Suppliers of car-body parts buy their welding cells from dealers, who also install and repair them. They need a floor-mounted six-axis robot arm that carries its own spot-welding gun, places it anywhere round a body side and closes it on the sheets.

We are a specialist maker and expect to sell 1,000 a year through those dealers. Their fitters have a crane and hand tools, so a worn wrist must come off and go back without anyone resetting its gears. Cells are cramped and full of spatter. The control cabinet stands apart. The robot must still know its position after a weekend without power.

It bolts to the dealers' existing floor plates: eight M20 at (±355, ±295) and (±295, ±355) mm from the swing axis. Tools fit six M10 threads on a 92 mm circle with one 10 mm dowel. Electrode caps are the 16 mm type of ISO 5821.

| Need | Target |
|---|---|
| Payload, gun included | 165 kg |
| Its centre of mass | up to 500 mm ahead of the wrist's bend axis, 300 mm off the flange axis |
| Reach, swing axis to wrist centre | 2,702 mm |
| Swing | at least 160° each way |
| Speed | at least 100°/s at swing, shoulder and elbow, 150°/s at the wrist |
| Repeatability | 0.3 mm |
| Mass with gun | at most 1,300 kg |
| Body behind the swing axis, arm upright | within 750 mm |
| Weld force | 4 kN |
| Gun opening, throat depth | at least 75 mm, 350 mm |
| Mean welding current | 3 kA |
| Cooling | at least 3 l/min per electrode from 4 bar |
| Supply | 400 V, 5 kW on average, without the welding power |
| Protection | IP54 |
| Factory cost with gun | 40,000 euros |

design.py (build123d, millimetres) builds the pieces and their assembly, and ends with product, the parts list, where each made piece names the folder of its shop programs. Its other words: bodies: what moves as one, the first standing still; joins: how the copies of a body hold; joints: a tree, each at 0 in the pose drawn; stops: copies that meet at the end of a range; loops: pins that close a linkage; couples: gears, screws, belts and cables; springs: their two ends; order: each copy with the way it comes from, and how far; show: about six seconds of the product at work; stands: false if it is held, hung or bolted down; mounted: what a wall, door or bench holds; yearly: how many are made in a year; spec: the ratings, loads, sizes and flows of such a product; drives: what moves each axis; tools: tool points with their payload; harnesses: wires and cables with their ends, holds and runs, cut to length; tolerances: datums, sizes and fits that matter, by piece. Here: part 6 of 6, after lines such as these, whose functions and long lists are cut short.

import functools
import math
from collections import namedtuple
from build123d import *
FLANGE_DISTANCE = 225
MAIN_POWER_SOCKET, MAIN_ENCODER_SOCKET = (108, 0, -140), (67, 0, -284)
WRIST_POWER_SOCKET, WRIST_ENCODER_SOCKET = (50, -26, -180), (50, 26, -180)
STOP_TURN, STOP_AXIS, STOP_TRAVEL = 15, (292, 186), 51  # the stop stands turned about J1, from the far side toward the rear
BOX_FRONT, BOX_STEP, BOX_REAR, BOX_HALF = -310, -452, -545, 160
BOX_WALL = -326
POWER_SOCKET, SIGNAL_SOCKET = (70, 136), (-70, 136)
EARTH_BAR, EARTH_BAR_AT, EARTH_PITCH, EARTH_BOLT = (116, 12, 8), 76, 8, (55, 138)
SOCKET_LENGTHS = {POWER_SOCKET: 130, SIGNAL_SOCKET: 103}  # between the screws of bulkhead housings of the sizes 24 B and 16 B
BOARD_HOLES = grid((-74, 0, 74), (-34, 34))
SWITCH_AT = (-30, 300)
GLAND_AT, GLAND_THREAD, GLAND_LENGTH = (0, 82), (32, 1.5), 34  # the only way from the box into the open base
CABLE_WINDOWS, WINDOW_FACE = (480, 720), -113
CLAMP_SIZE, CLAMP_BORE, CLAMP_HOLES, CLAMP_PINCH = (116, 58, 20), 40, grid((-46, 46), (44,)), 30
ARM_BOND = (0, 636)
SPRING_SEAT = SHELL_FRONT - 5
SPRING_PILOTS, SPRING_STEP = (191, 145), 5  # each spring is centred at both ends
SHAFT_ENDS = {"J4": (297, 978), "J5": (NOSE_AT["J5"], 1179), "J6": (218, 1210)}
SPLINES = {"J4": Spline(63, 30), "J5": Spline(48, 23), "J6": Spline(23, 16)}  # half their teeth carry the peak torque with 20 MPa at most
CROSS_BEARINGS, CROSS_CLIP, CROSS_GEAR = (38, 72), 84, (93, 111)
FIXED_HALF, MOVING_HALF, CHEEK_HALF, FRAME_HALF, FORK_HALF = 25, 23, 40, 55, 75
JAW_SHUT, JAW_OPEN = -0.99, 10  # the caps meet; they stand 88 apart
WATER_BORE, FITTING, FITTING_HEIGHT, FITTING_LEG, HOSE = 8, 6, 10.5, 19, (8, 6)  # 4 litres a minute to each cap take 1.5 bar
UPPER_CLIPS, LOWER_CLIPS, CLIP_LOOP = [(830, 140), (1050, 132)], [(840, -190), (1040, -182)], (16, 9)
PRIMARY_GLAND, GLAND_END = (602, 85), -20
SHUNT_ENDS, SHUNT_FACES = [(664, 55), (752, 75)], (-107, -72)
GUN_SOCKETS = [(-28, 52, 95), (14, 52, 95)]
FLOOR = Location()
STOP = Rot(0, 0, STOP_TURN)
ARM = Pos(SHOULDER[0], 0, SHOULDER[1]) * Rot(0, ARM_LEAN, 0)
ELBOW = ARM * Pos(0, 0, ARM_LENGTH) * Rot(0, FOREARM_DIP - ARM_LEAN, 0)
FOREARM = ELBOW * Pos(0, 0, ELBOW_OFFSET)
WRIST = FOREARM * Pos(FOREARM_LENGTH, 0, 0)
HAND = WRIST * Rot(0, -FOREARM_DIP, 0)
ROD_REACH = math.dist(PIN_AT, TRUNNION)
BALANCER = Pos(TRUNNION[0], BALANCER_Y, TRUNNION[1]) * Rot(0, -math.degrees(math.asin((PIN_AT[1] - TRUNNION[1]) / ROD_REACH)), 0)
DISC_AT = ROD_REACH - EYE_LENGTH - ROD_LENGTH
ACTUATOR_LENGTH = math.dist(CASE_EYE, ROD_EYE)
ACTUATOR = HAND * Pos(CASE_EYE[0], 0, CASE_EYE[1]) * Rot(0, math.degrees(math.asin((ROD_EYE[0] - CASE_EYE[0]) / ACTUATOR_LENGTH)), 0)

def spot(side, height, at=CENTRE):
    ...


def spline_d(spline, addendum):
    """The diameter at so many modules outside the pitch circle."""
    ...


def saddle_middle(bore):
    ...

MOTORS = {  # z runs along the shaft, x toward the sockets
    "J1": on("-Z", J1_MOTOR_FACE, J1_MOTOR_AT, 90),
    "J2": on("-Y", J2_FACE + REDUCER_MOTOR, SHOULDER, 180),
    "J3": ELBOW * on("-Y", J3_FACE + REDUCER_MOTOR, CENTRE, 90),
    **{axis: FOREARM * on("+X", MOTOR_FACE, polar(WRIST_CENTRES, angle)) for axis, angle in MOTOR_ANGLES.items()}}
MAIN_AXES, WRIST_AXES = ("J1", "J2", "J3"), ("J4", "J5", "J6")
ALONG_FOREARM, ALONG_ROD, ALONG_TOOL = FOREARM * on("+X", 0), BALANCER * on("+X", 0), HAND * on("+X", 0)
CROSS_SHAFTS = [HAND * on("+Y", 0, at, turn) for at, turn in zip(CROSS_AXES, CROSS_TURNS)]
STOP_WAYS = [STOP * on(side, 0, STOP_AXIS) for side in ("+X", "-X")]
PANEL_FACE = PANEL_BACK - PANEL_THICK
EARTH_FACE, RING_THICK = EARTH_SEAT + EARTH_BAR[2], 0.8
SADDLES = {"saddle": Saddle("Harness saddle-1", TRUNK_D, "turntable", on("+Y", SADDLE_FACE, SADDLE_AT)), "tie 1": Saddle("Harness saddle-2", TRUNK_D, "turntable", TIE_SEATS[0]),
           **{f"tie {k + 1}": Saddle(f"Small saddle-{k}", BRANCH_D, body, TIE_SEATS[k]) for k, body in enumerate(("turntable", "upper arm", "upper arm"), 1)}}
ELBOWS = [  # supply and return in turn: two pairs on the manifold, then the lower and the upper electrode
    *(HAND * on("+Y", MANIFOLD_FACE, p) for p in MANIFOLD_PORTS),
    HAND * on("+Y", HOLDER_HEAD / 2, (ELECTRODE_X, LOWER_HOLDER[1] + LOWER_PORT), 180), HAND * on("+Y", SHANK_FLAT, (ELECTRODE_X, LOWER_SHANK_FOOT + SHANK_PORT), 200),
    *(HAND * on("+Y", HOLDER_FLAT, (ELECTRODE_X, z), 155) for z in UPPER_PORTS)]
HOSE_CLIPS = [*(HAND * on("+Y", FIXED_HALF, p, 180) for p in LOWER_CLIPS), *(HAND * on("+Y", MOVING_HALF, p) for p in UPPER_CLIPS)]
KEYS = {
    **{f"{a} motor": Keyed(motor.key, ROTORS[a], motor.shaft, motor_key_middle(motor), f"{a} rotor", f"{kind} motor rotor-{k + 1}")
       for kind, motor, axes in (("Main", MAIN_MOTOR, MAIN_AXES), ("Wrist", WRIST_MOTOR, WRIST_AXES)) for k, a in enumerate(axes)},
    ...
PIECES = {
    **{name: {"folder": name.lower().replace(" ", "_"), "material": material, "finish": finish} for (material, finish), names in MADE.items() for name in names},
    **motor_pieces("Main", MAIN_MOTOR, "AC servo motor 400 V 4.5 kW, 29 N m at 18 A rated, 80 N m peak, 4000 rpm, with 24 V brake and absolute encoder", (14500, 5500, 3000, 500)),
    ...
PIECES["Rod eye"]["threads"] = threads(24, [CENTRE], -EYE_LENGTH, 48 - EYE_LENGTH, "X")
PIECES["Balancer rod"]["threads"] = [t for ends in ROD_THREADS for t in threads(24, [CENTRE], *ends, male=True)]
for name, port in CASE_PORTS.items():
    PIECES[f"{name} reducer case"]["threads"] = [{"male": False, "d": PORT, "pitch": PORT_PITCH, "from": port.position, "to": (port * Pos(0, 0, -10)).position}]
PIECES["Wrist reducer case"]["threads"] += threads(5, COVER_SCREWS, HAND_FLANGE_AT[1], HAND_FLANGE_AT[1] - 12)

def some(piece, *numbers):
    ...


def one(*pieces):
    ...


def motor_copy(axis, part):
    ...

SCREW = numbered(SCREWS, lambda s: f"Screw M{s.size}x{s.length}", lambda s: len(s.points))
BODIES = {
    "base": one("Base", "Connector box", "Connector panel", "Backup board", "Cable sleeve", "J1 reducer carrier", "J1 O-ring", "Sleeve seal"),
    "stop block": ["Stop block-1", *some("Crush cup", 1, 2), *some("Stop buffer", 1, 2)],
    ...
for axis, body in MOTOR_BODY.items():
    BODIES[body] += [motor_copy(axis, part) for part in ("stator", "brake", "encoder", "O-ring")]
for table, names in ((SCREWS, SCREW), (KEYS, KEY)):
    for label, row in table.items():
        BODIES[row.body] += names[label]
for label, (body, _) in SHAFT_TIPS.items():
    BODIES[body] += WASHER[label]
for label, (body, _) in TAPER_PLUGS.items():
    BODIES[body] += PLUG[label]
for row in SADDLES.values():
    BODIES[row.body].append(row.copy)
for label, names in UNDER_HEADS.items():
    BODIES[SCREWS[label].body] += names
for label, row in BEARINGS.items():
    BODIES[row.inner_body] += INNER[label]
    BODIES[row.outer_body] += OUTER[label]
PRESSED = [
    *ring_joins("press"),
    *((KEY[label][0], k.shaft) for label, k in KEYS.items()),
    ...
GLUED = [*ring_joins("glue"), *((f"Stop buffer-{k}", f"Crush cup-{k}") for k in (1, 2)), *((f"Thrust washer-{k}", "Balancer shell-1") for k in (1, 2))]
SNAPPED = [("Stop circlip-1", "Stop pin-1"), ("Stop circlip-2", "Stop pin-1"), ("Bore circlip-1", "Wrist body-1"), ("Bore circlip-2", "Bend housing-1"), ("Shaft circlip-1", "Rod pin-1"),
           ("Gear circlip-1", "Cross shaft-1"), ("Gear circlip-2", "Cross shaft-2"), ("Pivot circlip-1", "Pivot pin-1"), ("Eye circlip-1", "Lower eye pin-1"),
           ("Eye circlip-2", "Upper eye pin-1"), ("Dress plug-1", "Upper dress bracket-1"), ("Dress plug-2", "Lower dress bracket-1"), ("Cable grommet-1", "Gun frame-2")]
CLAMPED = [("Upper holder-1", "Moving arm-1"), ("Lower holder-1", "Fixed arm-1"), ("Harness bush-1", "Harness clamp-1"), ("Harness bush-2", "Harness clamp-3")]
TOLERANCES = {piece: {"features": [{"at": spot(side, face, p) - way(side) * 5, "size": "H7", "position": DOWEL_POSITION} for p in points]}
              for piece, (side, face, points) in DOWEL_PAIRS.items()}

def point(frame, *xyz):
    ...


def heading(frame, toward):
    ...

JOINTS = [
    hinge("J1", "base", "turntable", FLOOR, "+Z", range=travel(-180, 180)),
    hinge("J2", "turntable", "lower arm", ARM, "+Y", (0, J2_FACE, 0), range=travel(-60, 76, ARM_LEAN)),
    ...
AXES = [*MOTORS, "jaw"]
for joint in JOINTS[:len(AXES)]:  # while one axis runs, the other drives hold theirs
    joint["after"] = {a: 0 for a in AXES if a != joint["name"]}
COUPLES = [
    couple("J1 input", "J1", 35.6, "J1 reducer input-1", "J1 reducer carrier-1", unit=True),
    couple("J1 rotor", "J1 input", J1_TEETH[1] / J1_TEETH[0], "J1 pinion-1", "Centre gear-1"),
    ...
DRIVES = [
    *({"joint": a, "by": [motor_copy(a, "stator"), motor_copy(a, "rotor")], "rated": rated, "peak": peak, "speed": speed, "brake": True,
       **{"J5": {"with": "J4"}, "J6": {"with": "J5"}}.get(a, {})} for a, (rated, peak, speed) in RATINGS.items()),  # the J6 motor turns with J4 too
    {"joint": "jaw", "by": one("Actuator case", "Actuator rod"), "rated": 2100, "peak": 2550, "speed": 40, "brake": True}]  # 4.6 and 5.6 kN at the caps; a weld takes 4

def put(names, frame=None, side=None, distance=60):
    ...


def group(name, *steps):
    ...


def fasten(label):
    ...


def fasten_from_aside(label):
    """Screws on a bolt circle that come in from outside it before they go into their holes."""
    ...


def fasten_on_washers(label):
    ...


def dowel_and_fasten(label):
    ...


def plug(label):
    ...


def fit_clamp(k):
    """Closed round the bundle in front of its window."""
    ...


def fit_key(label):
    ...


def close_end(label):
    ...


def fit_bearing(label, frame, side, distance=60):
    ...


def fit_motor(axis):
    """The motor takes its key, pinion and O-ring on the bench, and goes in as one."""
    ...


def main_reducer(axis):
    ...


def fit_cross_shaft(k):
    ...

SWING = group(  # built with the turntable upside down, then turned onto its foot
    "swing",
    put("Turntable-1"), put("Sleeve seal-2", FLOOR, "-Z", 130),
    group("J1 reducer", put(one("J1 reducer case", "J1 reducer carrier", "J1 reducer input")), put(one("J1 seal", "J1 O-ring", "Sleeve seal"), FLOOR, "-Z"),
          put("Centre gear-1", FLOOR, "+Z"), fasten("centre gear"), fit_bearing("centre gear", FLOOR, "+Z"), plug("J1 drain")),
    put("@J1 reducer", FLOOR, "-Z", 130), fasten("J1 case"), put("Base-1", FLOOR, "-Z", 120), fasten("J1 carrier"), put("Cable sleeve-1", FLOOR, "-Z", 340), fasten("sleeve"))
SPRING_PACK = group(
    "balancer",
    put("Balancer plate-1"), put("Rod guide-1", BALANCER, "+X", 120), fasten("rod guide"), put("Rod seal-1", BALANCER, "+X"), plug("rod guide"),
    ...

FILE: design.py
WRIST_UNIT = group(
    "wrist",
    put("Wrist body-1"),
    group("J4 reducer", put(one("Wrist reducer case", "Wrist reducer carrier", "J4 reducer input")), put(one("Wrist seal", "Wrist O-ring"), WRIST, "+X"), plug("J4 outlet")),
    put("@J4 reducer", WRIST, "-X"), fasten("J4 carrier"),
    group("pinion", put("Large mitre pinion-1"), put("Pinion shim-1", WRIST, "-X"), fit_bearing("J5 front", WRIST, "-X")),
    group("J5 shaft", put("J5 shaft-1"), fit_bearing("J5 middle", WRIST, "+X", 150), fit_key("J5 shaft"), put("@pinion", WRIST, "+X")),
    put("@J5 shaft", WRIST, "+X", 1100),
    group("J6 shaft", put("J6 shaft-1"), fit_bearing("steady 2", WRIST, "-X", 580), fit_bearing("steady 1", WRIST, "-X", 180), fit_bearing("J6 front", WRIST, "+X"), put("Shim-1", WRIST, "+X"),
          fit_key("J6 shaft"), put("Small mitre gear-1", WRIST, "+X"), *close_end("J6 front")),
    put("@J6 shaft", WRIST, "+X", 1120), *fit_cross_shaft(1), plug("mitre inlet"), plug("mitre outlet"), put("End cap-1", WRIST, "+X"))
HAND_STEPS = [
    put("Bend housing-1", HAND, "-Y", 200),
    group("J5 reducer", put(["Wrist reducer case-2", "Wrist reducer carrier-2", "J5 reducer input-1"]), put(["Wrist seal-2", "Wrist O-ring-2"], HAND, "+Y"),
          fit_bearing("J5 input", HAND, "+Y"), put("Wheel shim-1", HAND, "+Y"), fit_key("J5 input"), put("Large mitre gear-1", HAND, "+Y"), put("Small end washer-4", HAND, "+Y"), fasten("J5 input")),
    put("@J5 reducer", HAND, "-Y", 130), fasten("J5 carrier"), fasten("J5 case"), put("Wrist cover-1", HAND, "-Y"), fasten("wrist cover"), put("Grease plug-7", HAND, "-Y"),
    *fit_cross_shaft(2), group("cheek", put("Gear cheek-1"), fit_bearing("cheek", HAND, "-Y"), put("Cheek seal-1", HAND, "-Y")), put("@cheek", HAND, "+Y"), fasten("cheek"),
    put("Cross gear-1", HAND, "+Y"), put("Cross gear-2", HAND, "+Y"), put(some("Gear circlip", 1, 2), HAND, "+Y"), put("Cheek lid-1", HAND, "+Y"), fasten("cheek lid"),
    put("Grease plug-8", HAND, "+Z"), put("Grease plug-9", HAND, "-Z"), plug("J5 outlet"), plug("J6 inlet"),
    group("J6 reducer", put(one("J6 reducer case", "J6 reducer carrier", "J6 reducer input")), put("J6 seal-1", HAND, "+X"), plug("J6 outlet"), put("Shim-4", HAND, "-X"),
          fit_key("J6 input"), put("Small mitre gear-4", HAND, "-X"), *close_end("J6 input")),
    put("@J6 reducer", HAND, "+X"), fasten("J6 case"), put("Tool flange-1", HAND, "+X"), fasten("tool flange"), put("Dowel-3", HAND, "+X")]
UPPER_ARM = group(
    "upper arm",
    put("Forearm-1"), put("Collar seal-2", FOREARM, "-X"),
    group("collar", put("Collar-1"), put("Collar seal-1", FOREARM, "-X"), put("Grease plug-10", FLOOR, "+Y")), put("@collar", FOREARM, "+X"), *fasten_on_washers("collar"),
    put("Elbow housing-1", FOREARM, "-X"), *fasten_on_washers("forearm"),
    group("J4 shaft", put("J4 shaft-1"), fit_bearing("J4 shaft", FOREARM, "-X"), fit_key("J4 shaft"), put("J4 gear-1", FOREARM, "-X"), fit_bearing("J4 gear", FOREARM, "-X")),
    put("@J4 shaft", FOREARM, "-X", 800),
    *(step for a in ("J5", "J6") for step in (group(f"{a} gear", put(f"{a} gear-1"), fit_bearing(f"{a} gear", FOREARM, "-X")), put(f"@{a} gear", FOREARM, "-X", 80))),
    put(some("Dowel", 5, 6), FOREARM, "-X"), put("Motor plate-1", FOREARM, "-X"), fasten("motor plate"),
    put("Grease plug-11", FOREARM, "-X"), put("Grease plug-12", FOREARM, "+X"),
    WRIST_UNIT, put("@wrist", FOREARM, "+X", 820), *fasten_from_aside("J4 case"), *HAND_STEPS,
    *fit_motor("J4"), *fit_motor("J5"), *fit_motor("J6"), put("Buffer-3", ELBOW, "-Z", 30),
    main_reducer("J3"), put("@J3 reducer", FLOOR, "-Y", 130), fasten("J3 case"), *fit_motor("J3"),
    put(some("Grease plug", 5, 6), FLOOR, "+Y"), put(some("Tie bracket", 3, 4), FLOOR, "+Y"), fasten("elbow ties"))
PANEL = group(
    "panel",
    put("Connector panel-1"), put(some("Standoff", *range(1, len(BOARD_HOLES) + 1)), FLOOR, "-X"), fasten("earth"), put(some("Toothed washer", 1, 2), FLOOR, "+X"),
    put(some("Earth nut", 1, 2), FLOOR, "+X"), put("Earth bar-1", FLOOR, "+X"), put(some("Earth nut", 3, 4), FLOOR, "+X"),
    put(one("Power socket", "Bulkhead socket"), FLOOR, "-X"), fasten("sockets"), put("Backup board-1", FLOOR, "+X"), fasten("board"))
GUN = group(
    "gun",
    put("Fixed arm-1"), put("Lower holder-1", HAND, "+X", 70), put("Small dowel-2", HAND, "+Y"), fasten("lower pinch"),
    group("lower electrode", put("Lower shank-1"), put("Lower water tube-1", HAND, "-Z", 170)), put("@lower electrode", HAND, "+Z"), put("Electrode cap-2", HAND, "+Z"),
    put("Hinge cheek-1", HAND, "-Y"), *dowel_and_fasten("near hinge"), put("Hinge cheek-2", HAND, "+Y"), *dowel_and_fasten("far hinge"),
    put("Gun frame-1", HAND, "-Y"), *dowel_and_fasten("near frame"), put("Transformer-1", HAND, "-Y"), fasten("transformer"), put("Angled nipple-1", HAND, "+Z"), put("Hose nipple-1", HAND, "+Z"),
    group("actuator", put(one("Actuator case", "Actuator rod")), put(some("Eye bush", 1, 3), HAND, "-Y"), put(some("Eye bush", 2, 4), HAND, "+Y")),
    put("@actuator", ACTUATOR, "+Z"), put("Lower eye pin-1", HAND, "-Y"), put("Eye circlip-1", HAND, "+Y"),
    group("jaw", put("Moving arm-1"), put("Pivot bush-1", HAND, "-Y"), put("Pivot bush-2", HAND, "+Y"), put("Upper holder-1", HAND, "+X", 70), put("Small dowel-1", HAND, "+Y"), fasten("upper pinch"),
          put("Upper water tube-1", HAND, "-Z"), put("Upper shank-1", HAND, "-Z"), put("Electrode cap-1", HAND, "-Z")),
    put("@jaw", HAND, "+Z", 120), put("Pivot pin-1", HAND, "-Y", 120), put("Pivot circlip-1", HAND, "+Y"), put("Upper eye pin-1", HAND, "-Y"), put("Eye circlip-2", HAND, "+Y"),
    put("Gun frame-2", HAND, "+Y"), *dowel_and_fasten("far frame"), put("Cable grommet-1", HAND, "+Y"), put("Water manifold-1", HAND, "+Y"), fasten("manifold"),
    put(some("Hose nipple", 2, 3), HAND, "+Z"), put(some("Hose elbow", *range(1, 9)) + some("Hose clip", 1, 2, 3, 4), HAND, "+Y"), fasten("lower clips"), fasten("upper clips"),
    put("Current bar-1", HAND, "-Z", 160), *fasten_on_washers("bar top"), *fasten_on_washers("bar foot"),
    put("Shunt post-1", HAND, "-Y"), put("Shunt-1", HAND, "-Y"), *fasten_on_washers("shunt root"), *fasten_on_washers("shunt tip"),
    put("Spatter shield-1", HAND, "-Y", 200), fasten("shield"))
ORDER = [
    SWING, put("@swing"),
    group("stop", put("Stop block-1"), *(put(f"{piece}-{k}", at, "+Z") for k, at in enumerate(STOP_WAYS, 1) for piece in ("Crush cup", "Stop buffer"))),
    put("@stop", STOP, "+Y", 180), put("Stop pin-1", STOP, "+X", 460), *(put(f"Stop circlip-{k}", at, "+Z", 15) for k, at in enumerate(STOP_WAYS, 1)),
    *fit_motor("J1"), put(some("Grease plug", 1, 2) + some("Buffer", 1, 2) + some("Dowel", 1, 2), FLOOR, "+Z"),
    main_reducer("J2"), put("@J2 reducer", FLOOR, "-Y", 140), fasten("J2 case"),
    group("lower arm", put("Lower arm-1"), put("Hub cap-1", FLOOR, "+Y")), put("@lower arm", FLOOR, "-Y", 100), fasten("J2 carrier"), *fit_motor("J2"),
    put(some("Grease plug", 3, 4), FLOOR, "+Y"), put(some("Tie bracket", 1, 2), FLOOR, "+Y"), fasten("table ties"),
    SPRING_PACK, put("@balancer", BALANCER, "-X", 300), put("Rod pin-1", FLOOR, "-Y", 240), put("Shaft circlip-1", FLOOR, "+Y", 15),
    put("Trunnion pin-2", FLOOR, "+Y", 90), fasten("far trunnion"),
    put("Balancer horn-1", FLOOR, "+Z", 20), fasten("horn"), put("Trunnion pin-1", FLOOR, "-Y", 90), fasten("near trunnion"), plug("near trunnion"), plug("far trunnion"),
    put("Balancer lid-1", BALANCER, "-X"), fasten("balancer lid"), put("Pin cover-1", FLOOR, "-Y"), fasten("pin cover"),
    UPPER_ARM, put("@upper arm", FLOOR, "+Y", 100), fasten("J3 carrier"),
    put(one("Dish cover", "Window cover", "Elbow cover"), FLOOR, "-Y", 220), fasten("shoulder covers"), fasten("elbow cover"), put("Elbow web-1", FLOOR, "-Y"), fasten("elbow web"),
    put(one("Upper dress bracket", "Lower dress bracket", "Cable guard"), FLOOR, "-Y"), fasten("dress brackets"), fasten("guard"), put(some("Dress plug", 1, 2), FLOOR, "-Y"),
    group("box", put("Connector box-1"), put("Zone switch-1", FLOOR, "+X", 30), fasten("switch"), put("Harness gland-1", FLOOR, "-X", 240)), put("@box", FLOOR, "-X", 100), fasten("box"),
    *(step for label, s in SADDLES.items() for step in (put(s.copy, s.place, "+Z", 30), fasten(label))),
    *fit_clamp(1), *fit_clamp(2), fasten("clamps"), fasten("arm bond"), fasten("base bond"),
    put("Panel gasket-1", FLOOR, "-X"), PANEL, put("@panel", FLOOR, "-X"), fasten("panel"),
    put("Insulator-1", HAND, "+X"), group("adapter", put("Gun adapter-1"), put("Dowel-4", HAND, "-X"), put("Dowel-7", HAND, "+X")), put("@adapter", HAND, "+X"),
    put(some("Insulating bush", *range(1, 7)), HAND, "+X"), *fasten_on_washers("adapter"), put(some("Cup plug", *range(1, 7)), HAND, "+X"),
    put("Gun bracket-1", HAND, "+X"), *fasten_on_washers("gun bracket"), put("Dress tab-1", HAND, "+Z"), fasten("dress tab"),
    GUN, put("@gun", HAND, "+X", 80), *dowel_and_fasten("near fork"), *dowel_and_fasten("far fork")]


# ---------------------------------------------------------------- Wiring
# The cabinet holds the drives, contactors and stop buttons. It feeds, through the two sockets of the connector box:
#   400 V three-phase from one drive to each motor, 18 A (50 peak) for J1 to J3 and 9 A (23 peak) for J4 to J6, against 375 V of back-EMF at most;
#   24 V, 1.1 A to each brake, from its own brake output, through the motor's power plug;
#   5 V, 0.5 A to the backup board, which passes it, with a twisted data pair and 3.3 V from the cell, to each encoder;
#   24 V, 20 mA through the board to the zone switch, which tells the controller that J1 is at an end of its travel.
# The socket's leading earth contact, the six motors, the lower arm and the base each have their own way on the earth bar.
# The encoder screens end on the board, which earths them through its posts.
# The motor wires are fine-stranded and lie in a copper screen, which the gland and the motor plugs earth, and which isn't drawn
# They are sheathed from the gland to each plug: the trunk in a closed, spatter-proof sleeve of silicone on glass (IEC 60684, 4 kV), which is their second insulation,
# and the tails in polyamide conduit, which is screwed to the plugs' backshells and seals them. A moulded boot closes each of the two breakouts
# J1 twists the 560 mm on its axis by 320 degrees a metre; the encoder cables bear 400.
# The loops in the box let the panel lie on the floor behind it, inside up, with every plug in, so that the cell is changed under power.
# The gun's seventh drive with its encoder's cell, its welding inverter (500 V, 70 A on average, behind a breaker) and its water reach it through the
# welding dress, which is fitted on site. The transformer's cut-out and the dress's flow switch lie in series in the inverter's enable input.
# The gun's three leads end open, and its water ways in four couplings
def encoder_nets(axis):
    return ["+5V", "0V", f"{axis}_DATA+", f"{axis}_DATA-", "BACKUP", "0V", "SCREEN"]


SWITCH_NETS = ["+24V", "0V", "ZONE"]
TRUNK_NETS = ["+5V", "0V", *(net for axis in MOTORS for net in encoder_nets(axis)[2:4]), "+24V", "ZONE"]
SIGNAL_COLOURS = ("red", "black", "green", "yellow", "orange", "grey", "screen")


def socket(copy, plug, frame, at, side, **more):
    return {"on": copy, "by": plug, "at": point(frame, *at), "out": heading(frame, side), **more}


def hold(frame, at, side, **held):
    return {**held, "at": point(frame, *at), "along": heading(frame, side)}


def power_cores(axis):
    """Net, colour, mm2 and amps, in the order of a six-pole servo socket, whose third pin is the earth contact."""
    section, amps = (4, 18) if axis in MAIN_AXES else (1.5, 9) if axis in WRIST_AXES else (1, 5.5)
    return [(f"{axis}_U", "red", section, amps), (f"{axis}_V", "white", section, amps), ("PE", "green-yellow", section, 0),
            (f"{axis}_BRAKE+", "brown", 0.5, 1.1), (f"{axis}_BRAKE-", "black", 0.5, 1.1), (f"{axis}_W", "blue", section, amps)]


def power_wires():
    """Each motor has a module of the power socket: the phases on its three large pins, the brake on two of its four small ones."""
    return [[net, f"supply.{7 * k + contact}" if contact else f"earth.{k + 1}", f"{axis} power.{pin}", f"{section} mm2 PTFE 600 V flex {colour}", amps]
            for k, axis in enumerate(MOTORS) for pin, (contact, (net, colour, section, amps)) in enumerate(zip((1, 2, None, 4, 5, 3), power_cores(axis)), 1)]


def power_cable(axis, source):
    return {"kind": "6x1 screened robot cable", "d": 8.5, "from": source, "to": f"{axis} power",
            "cores": [[net, str(pin), str(pin), f"{colour} {section} mm2", amps] for pin, (net, colour, section, amps) in enumerate(power_cores(axis), 1)]}


def encoder_cable(axis, source):
    return {"kind": "6x0.14 screened robot cable", "from": source, "to": f"{axis} encoder",
            "cores": [[net, str(k + 1), str(k + 1), SIGNAL_COLOURS[k], 0.1 * (net != "SCREEN")] for k, net in enumerate(encoder_nets(axis))]}


def earth_ways(first, count):
    middle = EARTH_PITCH * (first + (count - 1) / 2 - 5)
    return socket("Earth bar-1", "ferrule", FLOOR, (EARTH_FACE, middle, EARTH_BAR_AT), "+X", row=[0, 1, 0], pitch=EARTH_PITCH)


WRIST_EXITS = {"J4": heading(ELBOW, (0, 1, -1)), "J5": heading(ELBOW, (0, 1, -0.3)), "J6": heading(ELBOW, (0, 1, 0.5))}  # of the angled plugs
WRIST_TAILS = {"J4": (270, 325), "J5": (195, 240), "J6": (330, 320)}  # free lengths of the power and encoder cables
SLEEVE, TAIL, THIN_TAIL = "sleeve", "conduit 10", "conduit 7"
ARM_HARNESS = {
    "name": "Arm", "after": "@box",
    "ends": {
        "supply": socket("Power socket-1", "heavy-duty 42", FLOOR, spot("X", PANEL_FACE + 14, POWER_SOCKET), "+X", row=[0, 1, 0], amps=40, fitted_in_place=True),
        "earth": earth_ways(1, 7), "arm bond": socket(SCREW["arm bond"][0], "ring M6", ARM, spot("Y", WINDOW_FACE, ARM_BOND), "+X", row=[0, 1, 0]),
        **{f"{a} board": {"board": "Backup board-1", "ref": a, "keyed": "numbered sleeve"} for a in MOTORS},
        **{f"{a} power": socket(motor_copy(a, "stator"), "M23 6", MOTORS[a], MAIN_POWER_SOCKET, "-Z", keyed="coded insert") for a in MAIN_AXES},
        **{f"{a} encoder": socket(motor_copy(a, "encoder"), "M12 8", MOTORS[a], MAIN_ENCODER_SOCKET, "+X", keyed="coded insert") for a in MAIN_AXES},
        **{f"{a} power": socket(motor_copy(a, "brake"), "M17 6", MOTORS[a], WRIST_POWER_SOCKET, "-Z", exit=WRIST_EXITS[a], keyed="coded insert") for a in WRIST_AXES},
        **{f"{a} encoder": socket(motor_copy(a, "brake"), "M12 8", MOTORS[a], WRIST_ENCODER_SOCKET, "-Z", exit=WRIST_EXITS[a], keyed="coded insert") for a in WRIST_AXES}},
    "holds": {
        "box": hold(FLOOR, spot("X", BOX_WALL - GLAND_LENGTH / 2, GLAND_AT), "+X", by="Harness gland-1"),
        **{label: hold(s.place, (0, 0, saddle_middle(s.bore)), "+Y", by=s.copy, after=s.copy) for label, s in SADDLES.items()},
        **{f"clamp {k}": hold(ARM, (0, WINDOW_FACE + CLAMP_SIZE[2] / 2, z), "+Y", by=f"Harness bush-{k}", after=f"@clamp {k}") for k, z in enumerate(CABLE_WINDOWS, 1)}},
    "runs": [
        {"via": ["supply", 400, [-430, 100, 120], [-470, 110, 70], [-490, 30, 70], "box"], "cover": "ties"},
        *([f"{a} board", 465 + 5 * k, [-460, -110, 190], [-450, -110, 90], "box"] for k, a in enumerate(MOTORS)),
        {"via": ["earth", 330, [-470, -70, 60], [-420, -80, 60], "box"], "cover": "ties"}, ["clamp 2", 175, point(ARM, 45, -60, 680), "arm bond"],
        {"via": ["box", 960, [-280, 0, 80], [-150, 0, 50], [-30, 0, 62], [0, 0, 130], [0, 4, 340], [0, 28, 570], "saddle"], "cover": SLEEVE},
        {"via": ["saddle", 235, [20, 80, 745], "tie 1"], "cover": SLEEVE},
        {"via": ["tie 1", 560, [175, 200, 800], [40, 258, 740], [-100, 258, 610], "J1 power"], "cover": TAIL}, ["tie 1", 525, [170, 195, 790], [20, 310, 690], [-90, 305, 628], "J1 encoder"],
        {"via": ["tie 1", 405, [185, 200, 780], [160, 300, 720], [175, 345, 660], "J2 power"], "cover": TAIL}, ["tie 1", 380, [190, 200, 775], [150, 320, 700], "J2 encoder"],
        {"via": ["tie 1", 212, "tie 2"], "cover": SLEEVE},
        {"via": ["tie 2", 735, [380, 230, 1000], [480, 200, 1150], [510, 20, 1110], "clamp 1"], "cover": SLEEVE},
        {"via": ["clamp 1", 400, point(ARM, 0, -230, sum(CABLE_WINDOWS) / 2), "clamp 2"], "cover": SLEEVE},
        {"via": ["clamp 2", 830, point(ARM, 0, 70, 680), point(ARM, 10, 240, 760), "tie 3"], "cover": SLEEVE},
        {"via": ["tie 3", 360, point(ELBOW, -128, 114, -75), point(ELBOW, -140, 114, 60), "tie 4"], "cover": SLEEVE},
        {"via": ["tie 4", 470, point(ELBOW, 10, 170, 212), point(ELBOW, 50, 290, 205), point(ELBOW, 25, 350, 155), "J3 power"], "cover": TAIL},
        ["tie 4", 360, point(ELBOW, -10, 190, 205), point(ELBOW, -15, 320, 190), "J3 encoder"],
        *({"via": ["tie 4", power, f"{a} power"], "cover": THIN_TAIL} for a, (power, _) in WRIST_TAILS.items()),
        *(["tie 4", encoder, f"{a} encoder"] for a, (_, encoder) in WRIST_TAILS.items())],
    "wires": [*power_wires(), ["PE", "earth.7", "arm bond.1", "4 mm2 PTFE 600 V flex green-yellow"]],
    "cables": [encoder_cable(a, f"{a} board") for a in MOTORS]}
PANEL_HARNESS = {
    "name": "Panel", "after": SCREW["board"][0],
    "ends": {"signals": socket("Bulkhead socket-1", "ferrule", FLOOR, spot("X", PANEL_FACE + 14, SIGNAL_SOCKET), "+X", row=[0, 1, 0], pitch=3.8),
             "trunk": {"board": "Backup board-1", "ref": "J7"}},
    "runs": [{"via": ["signals", 170, [-470, -68, 190], "trunk"], "cover": "twisted"}],
    "wires": [[net, f"signals.{k}", f"trunk.{k}", f"AWG22 {SIGNAL_COLOURS[k - 1 if k < 3 else 3 - k % 2]}", 0.5 if k < 3 else 0.05] for k, net in enumerate(TRUNK_NETS, 1)]}
EARTH_HARNESS = {
    "name": "Earth", "after": SCREW["sockets"][0],
    "ends": {"socket": socket("Power socket-1", "ferrule", FLOOR, (PANEL_FACE + 9, POWER_SOCKET[0] + 9.5 - SOCKET_LENGTHS[POWER_SOCKET] / 2, POWER_SOCKET[1]), "-Y"),
             "bar": earth_ways(8, 1)},
    "runs": [["socket", 100, "bar"]],
    "wires": [["PE", "socket.1", "bar.1", "4 mm2 green-yellow"]]}
BASE_BOND = {
    "name": "Base bond", "after": SCREW["base bond"][0],
    "ends": {"bar": earth_ways(9, 1), "bolt": socket(SCREW["base bond"][0], "ring M6", FLOOR, spot("X", BOX_WALL, EARTH_BOLT), "-Y", row=[-1, 0, 0])},
    "runs": [["bar", 370, [-430, 110, 80], [-370, 90, 120], "bolt"]],
    "wires": [["PE", "bar.1", "bolt.1", "4 mm2 green-yellow"]]}
SWITCH_HARNESS = {
    "name": "Zone switch", "after": "@box",
    "ends": {"switch": socket("Zone switch-1", "lead", FLOOR, (BOX_STEP, SWITCH_AT[0], 310), "-X"), "board": {"board": "Backup board-1", "ref": "J8"}},
    "runs": [["switch", 430, [-480, -30, 295], [-480, -120, 270], [-485, -110, 240], [-480, -10, 255], "board"]],
    "cables": [{"kind": "3x0.25 cable", "from": "switch", "to": "board",
                "cores": [[net, str(k), str(k), colour, 0.02] for k, (net, colour) in enumerate(zip(SWITCH_NETS, ("brown", "blue", "black")), 1)]}]}
GUN_TAILS = [
    {"name": f"Gun {kind}",
     "ends": {f"GUN {kind}": socket("Actuator case-1", plug, ACTUATOR, at, "+Y"),
              "dress": {"by": "open", "body": "actuator", "at": point(ACTUATOR, at[0], 170, at[2] + 110), "out": heading(ACTUATOR, "-Z")}},
     "runs": [["dress", 155, f"GUN {kind}"]], "cables": [cable]}
    for kind, plug, at, cable in zip(("power", "encoder"), ("M17 6", "M12 8"), GUN_SOCKETS, (power_cable("GUN", "dress"), encoder_cable("GUN", "dress")))]
PRIMARY_LEAD = {
    "name": "Transformer lead", "after": "Transformer-1",
    "ends": {"primary": socket("Transformer-1", "lead", HAND, spot("Y", GLAND_END, PRIMARY_GLAND), "+Y"),
             "dress": {"by": "open", "body": "tool", "at": point(HAND, *spot("Y", 130, PRIMARY_GLAND)), "out": heading(HAND, "-Y")}},
    "holds": {"grommet": hold(HAND, spot("Y", (CHEEK_HALF + FRAME_HALF) / 2, PRIMARY_GLAND), "+Y", by="Cable grommet-1", after="Cable grommet-1")},
    "runs": [["primary", 68, "grommet", 83, "dress"]],
    "cables": [{"kind": "3x25+2x1 cable", "d": 21, "from": "dress", "to": "primary",
                "cores": [["WELD_U", "1", "1", "black", 70], ["WELD_V", "2", "2", "brown", 70], ["PE", "3", "3", "green-yellow", 0],
                          ["CUT_OUT_A", "4", "4", "white 1 mm2", 0.05], ["CUT_OUT_B", "5", "5", "grey 1 mm2", 0.05]]}]}


def water_hoses(name, elbows, clips, lengths, lead):
    """Two hoses from the manifold, through two clips on an arm, to its electrode."""
    ends = dict(zip(("supply", "return", "inlet", "outlet"), elbows))
    return {"name": name,
            "ends": {end: socket(f"Hose elbow-{k}", "fitting", ELBOWS[k - 1], (FITTING_LEG, 0, FITTING_HEIGHT), "+X") for end, k in ends.items()},
            "holds": {label: {"by": f"Hose clip-{k}", "at": point(HOSE_CLIPS[k - 1], 0, *CLIP_LOOP), "along": heading(HAND, "+X")} for label, k in zip(("rear", "front"), clips)},
            "runs": [*([end, length, *(point(HAND, *p) for p in lead), "rear"] for end, length in zip(("supply", "return"), lengths)),
                     ["rear", lengths[2], "front"], ["front", lengths[3], "inlet"], ["front", lengths[4], "outlet"]],
            "cables": [{"kind": "PU hose {}x{} with spatter-proof jacket".format(*HOSE), "d": HOSE[0], "from": a, "to": b} for a, b in (("supply", "inlet"), ("outlet", "return"))]}


HOSES = [water_hoses("Lower water", (1, 2, 5, 6), (1, 2), (395, 380, 205, 155, 155), [(650, 86, -40), (730, 60, -160)]),
         water_hoses("Upper water", (3, 4, 7, 8), (3, 4), (340, 310, 225, 155, 160), [(670, 86, 60), (740, 45, 125)])]
HARNESSES = [ARM_HARNESS, PANEL_HARNESS, EARTH_HARNESS, BASE_BOND, SWITCH_HARNESS, *GUN_TAILS, PRIMARY_LEAD, *HOSES]

HOME, WELDS = (0, 0, 0, 0, 0, 0), [(45, -25, 35, 40, -70, 70), (-35, 20, 50, -45, -15, -60)]
SHOW = [(HOME, JAW_OPEN, 0.4), *((pose, jaw, seconds) for pose in WELDS for jaw, seconds in ((JAW_OPEN, 1.3), (JAW_SHUT, 0.4), (JAW_OPEN, 0.4))),
        (HOME, JAW_OPEN, 1.2), (HOME, 0, 0.4)]

product = {
    "name": "Six-axis spot-welding robot, 165 kg, with servo gun",
    "yearly": 1000,
    "pieces": PIECES,
    "bodies": BODIES,
    "joins": [[*pair, kind] for kind, pairs in (("press", PRESSED), ("glue", GLUED), ("snap", SNAPPED), ("clamp", CLAMPED)) for pair in pairs],
    "tolerances": TOLERANCES,
    "joints": JOINTS,
    "couples": COUPLES,
    "loops": [{"between": ["balancer rod", "lower arm"], "at": point(BALANCER, ROD_REACH, 0, 0), "axis": [0, 1, 0]},
              {"between": ["actuator rod", "jaw"], "at": point(ACTUATOR, 0, 0, ACTUATOR_LENGTH), "axis": [0, 1, 0]},
              *({"between": [hub, f"{a} shaft"], "at": point(ALONG_FOREARM, spline_d(SPLINES[a], 0) / 2, 0, SHAFT_ENDS[a][end] + (0.5 - end) * SPLINES[a].length), "axis": heading(FOREARM, "+X")}
                for a, hub, end in (("J4", "J4 input", 1), ("J5", "J5 gear", 0), ("J6", "J6 gear", 0))),
              {"between": ["cross gear", "cross shaft 1"], "at": point(CROSS_SHAFTS[0], KEYS["cross 1 gear"].d / 2, 0, sum(CROSS_GEAR) / 2), "axis": heading(HAND, "+Y")}],
    "stops": [{"joint": "jaw", "at": JAW_SHUT, "between": some("Electrode cap", 1, 2)},
              *({"joint": "stop block", "at": hand * STOP_TRAVEL, "between": [f"Stop buffer-{k}", "Base-1"]} for k, hand in ((1, 1), (2, -1)))],
    "springs": [{"copy": copy, "from": ["balancer rod", point(BALANCER, DISC_AT + step, 0, 0)], "to": ["balancer", point(BALANCER, SPRING_SEAT - step, 0, 0)]}
                for copy, step in (("Outer spring-1", 0), ("Inner spring-1", SPRING_STEP))]
    # The shunt is a limp stack of foils that bends with the jaw and has no force of its own
    + [{"copy": "Shunt-1", **{end: [body, point(HAND, *spot("Y", sum(SHUNT_FACES) / 2, at))] for end, body, at in zip(("from", "to"), ("tool", "jaw"), SHUNT_ENDS)}}],
    "drives": DRIVES,
    "tools": [{"on": "Tool flange-1", "at": point(HAND, FLANGE_DISTANCE, 0, 0), "payload_kg": 165}],
    "harnesses": HARNESSES,
    "order": ORDER,
    "stands": False,
    "mounted": ["Base-1"],
    "show": [{"move": dict(zip(AXES, (*pose, jaw))), "seconds": seconds} for pose, jaw, seconds in SHOW],
    "spec": {"grams": 1080000,
             "volts": 400, "watts": 5000, "ip": 54, "mates": [["Tool flange-1", "PCD 92"]],
             "flows": [{"of": "water", "bar": 4, "bore": 1.2, **{end: point(at, FITTING_LEG - 2, 0, FITTING_HEIGHT) for end, at in zip(("in", "out"), ELBOWS[k:])}} for k in (4, 6)],
             "loads": [{"on": f"Electrode cap-{k}", "newtons": 4000, "way": heading(HAND, side)} for k, side in ((1, "+Z"), (2, "-Z"))]}}
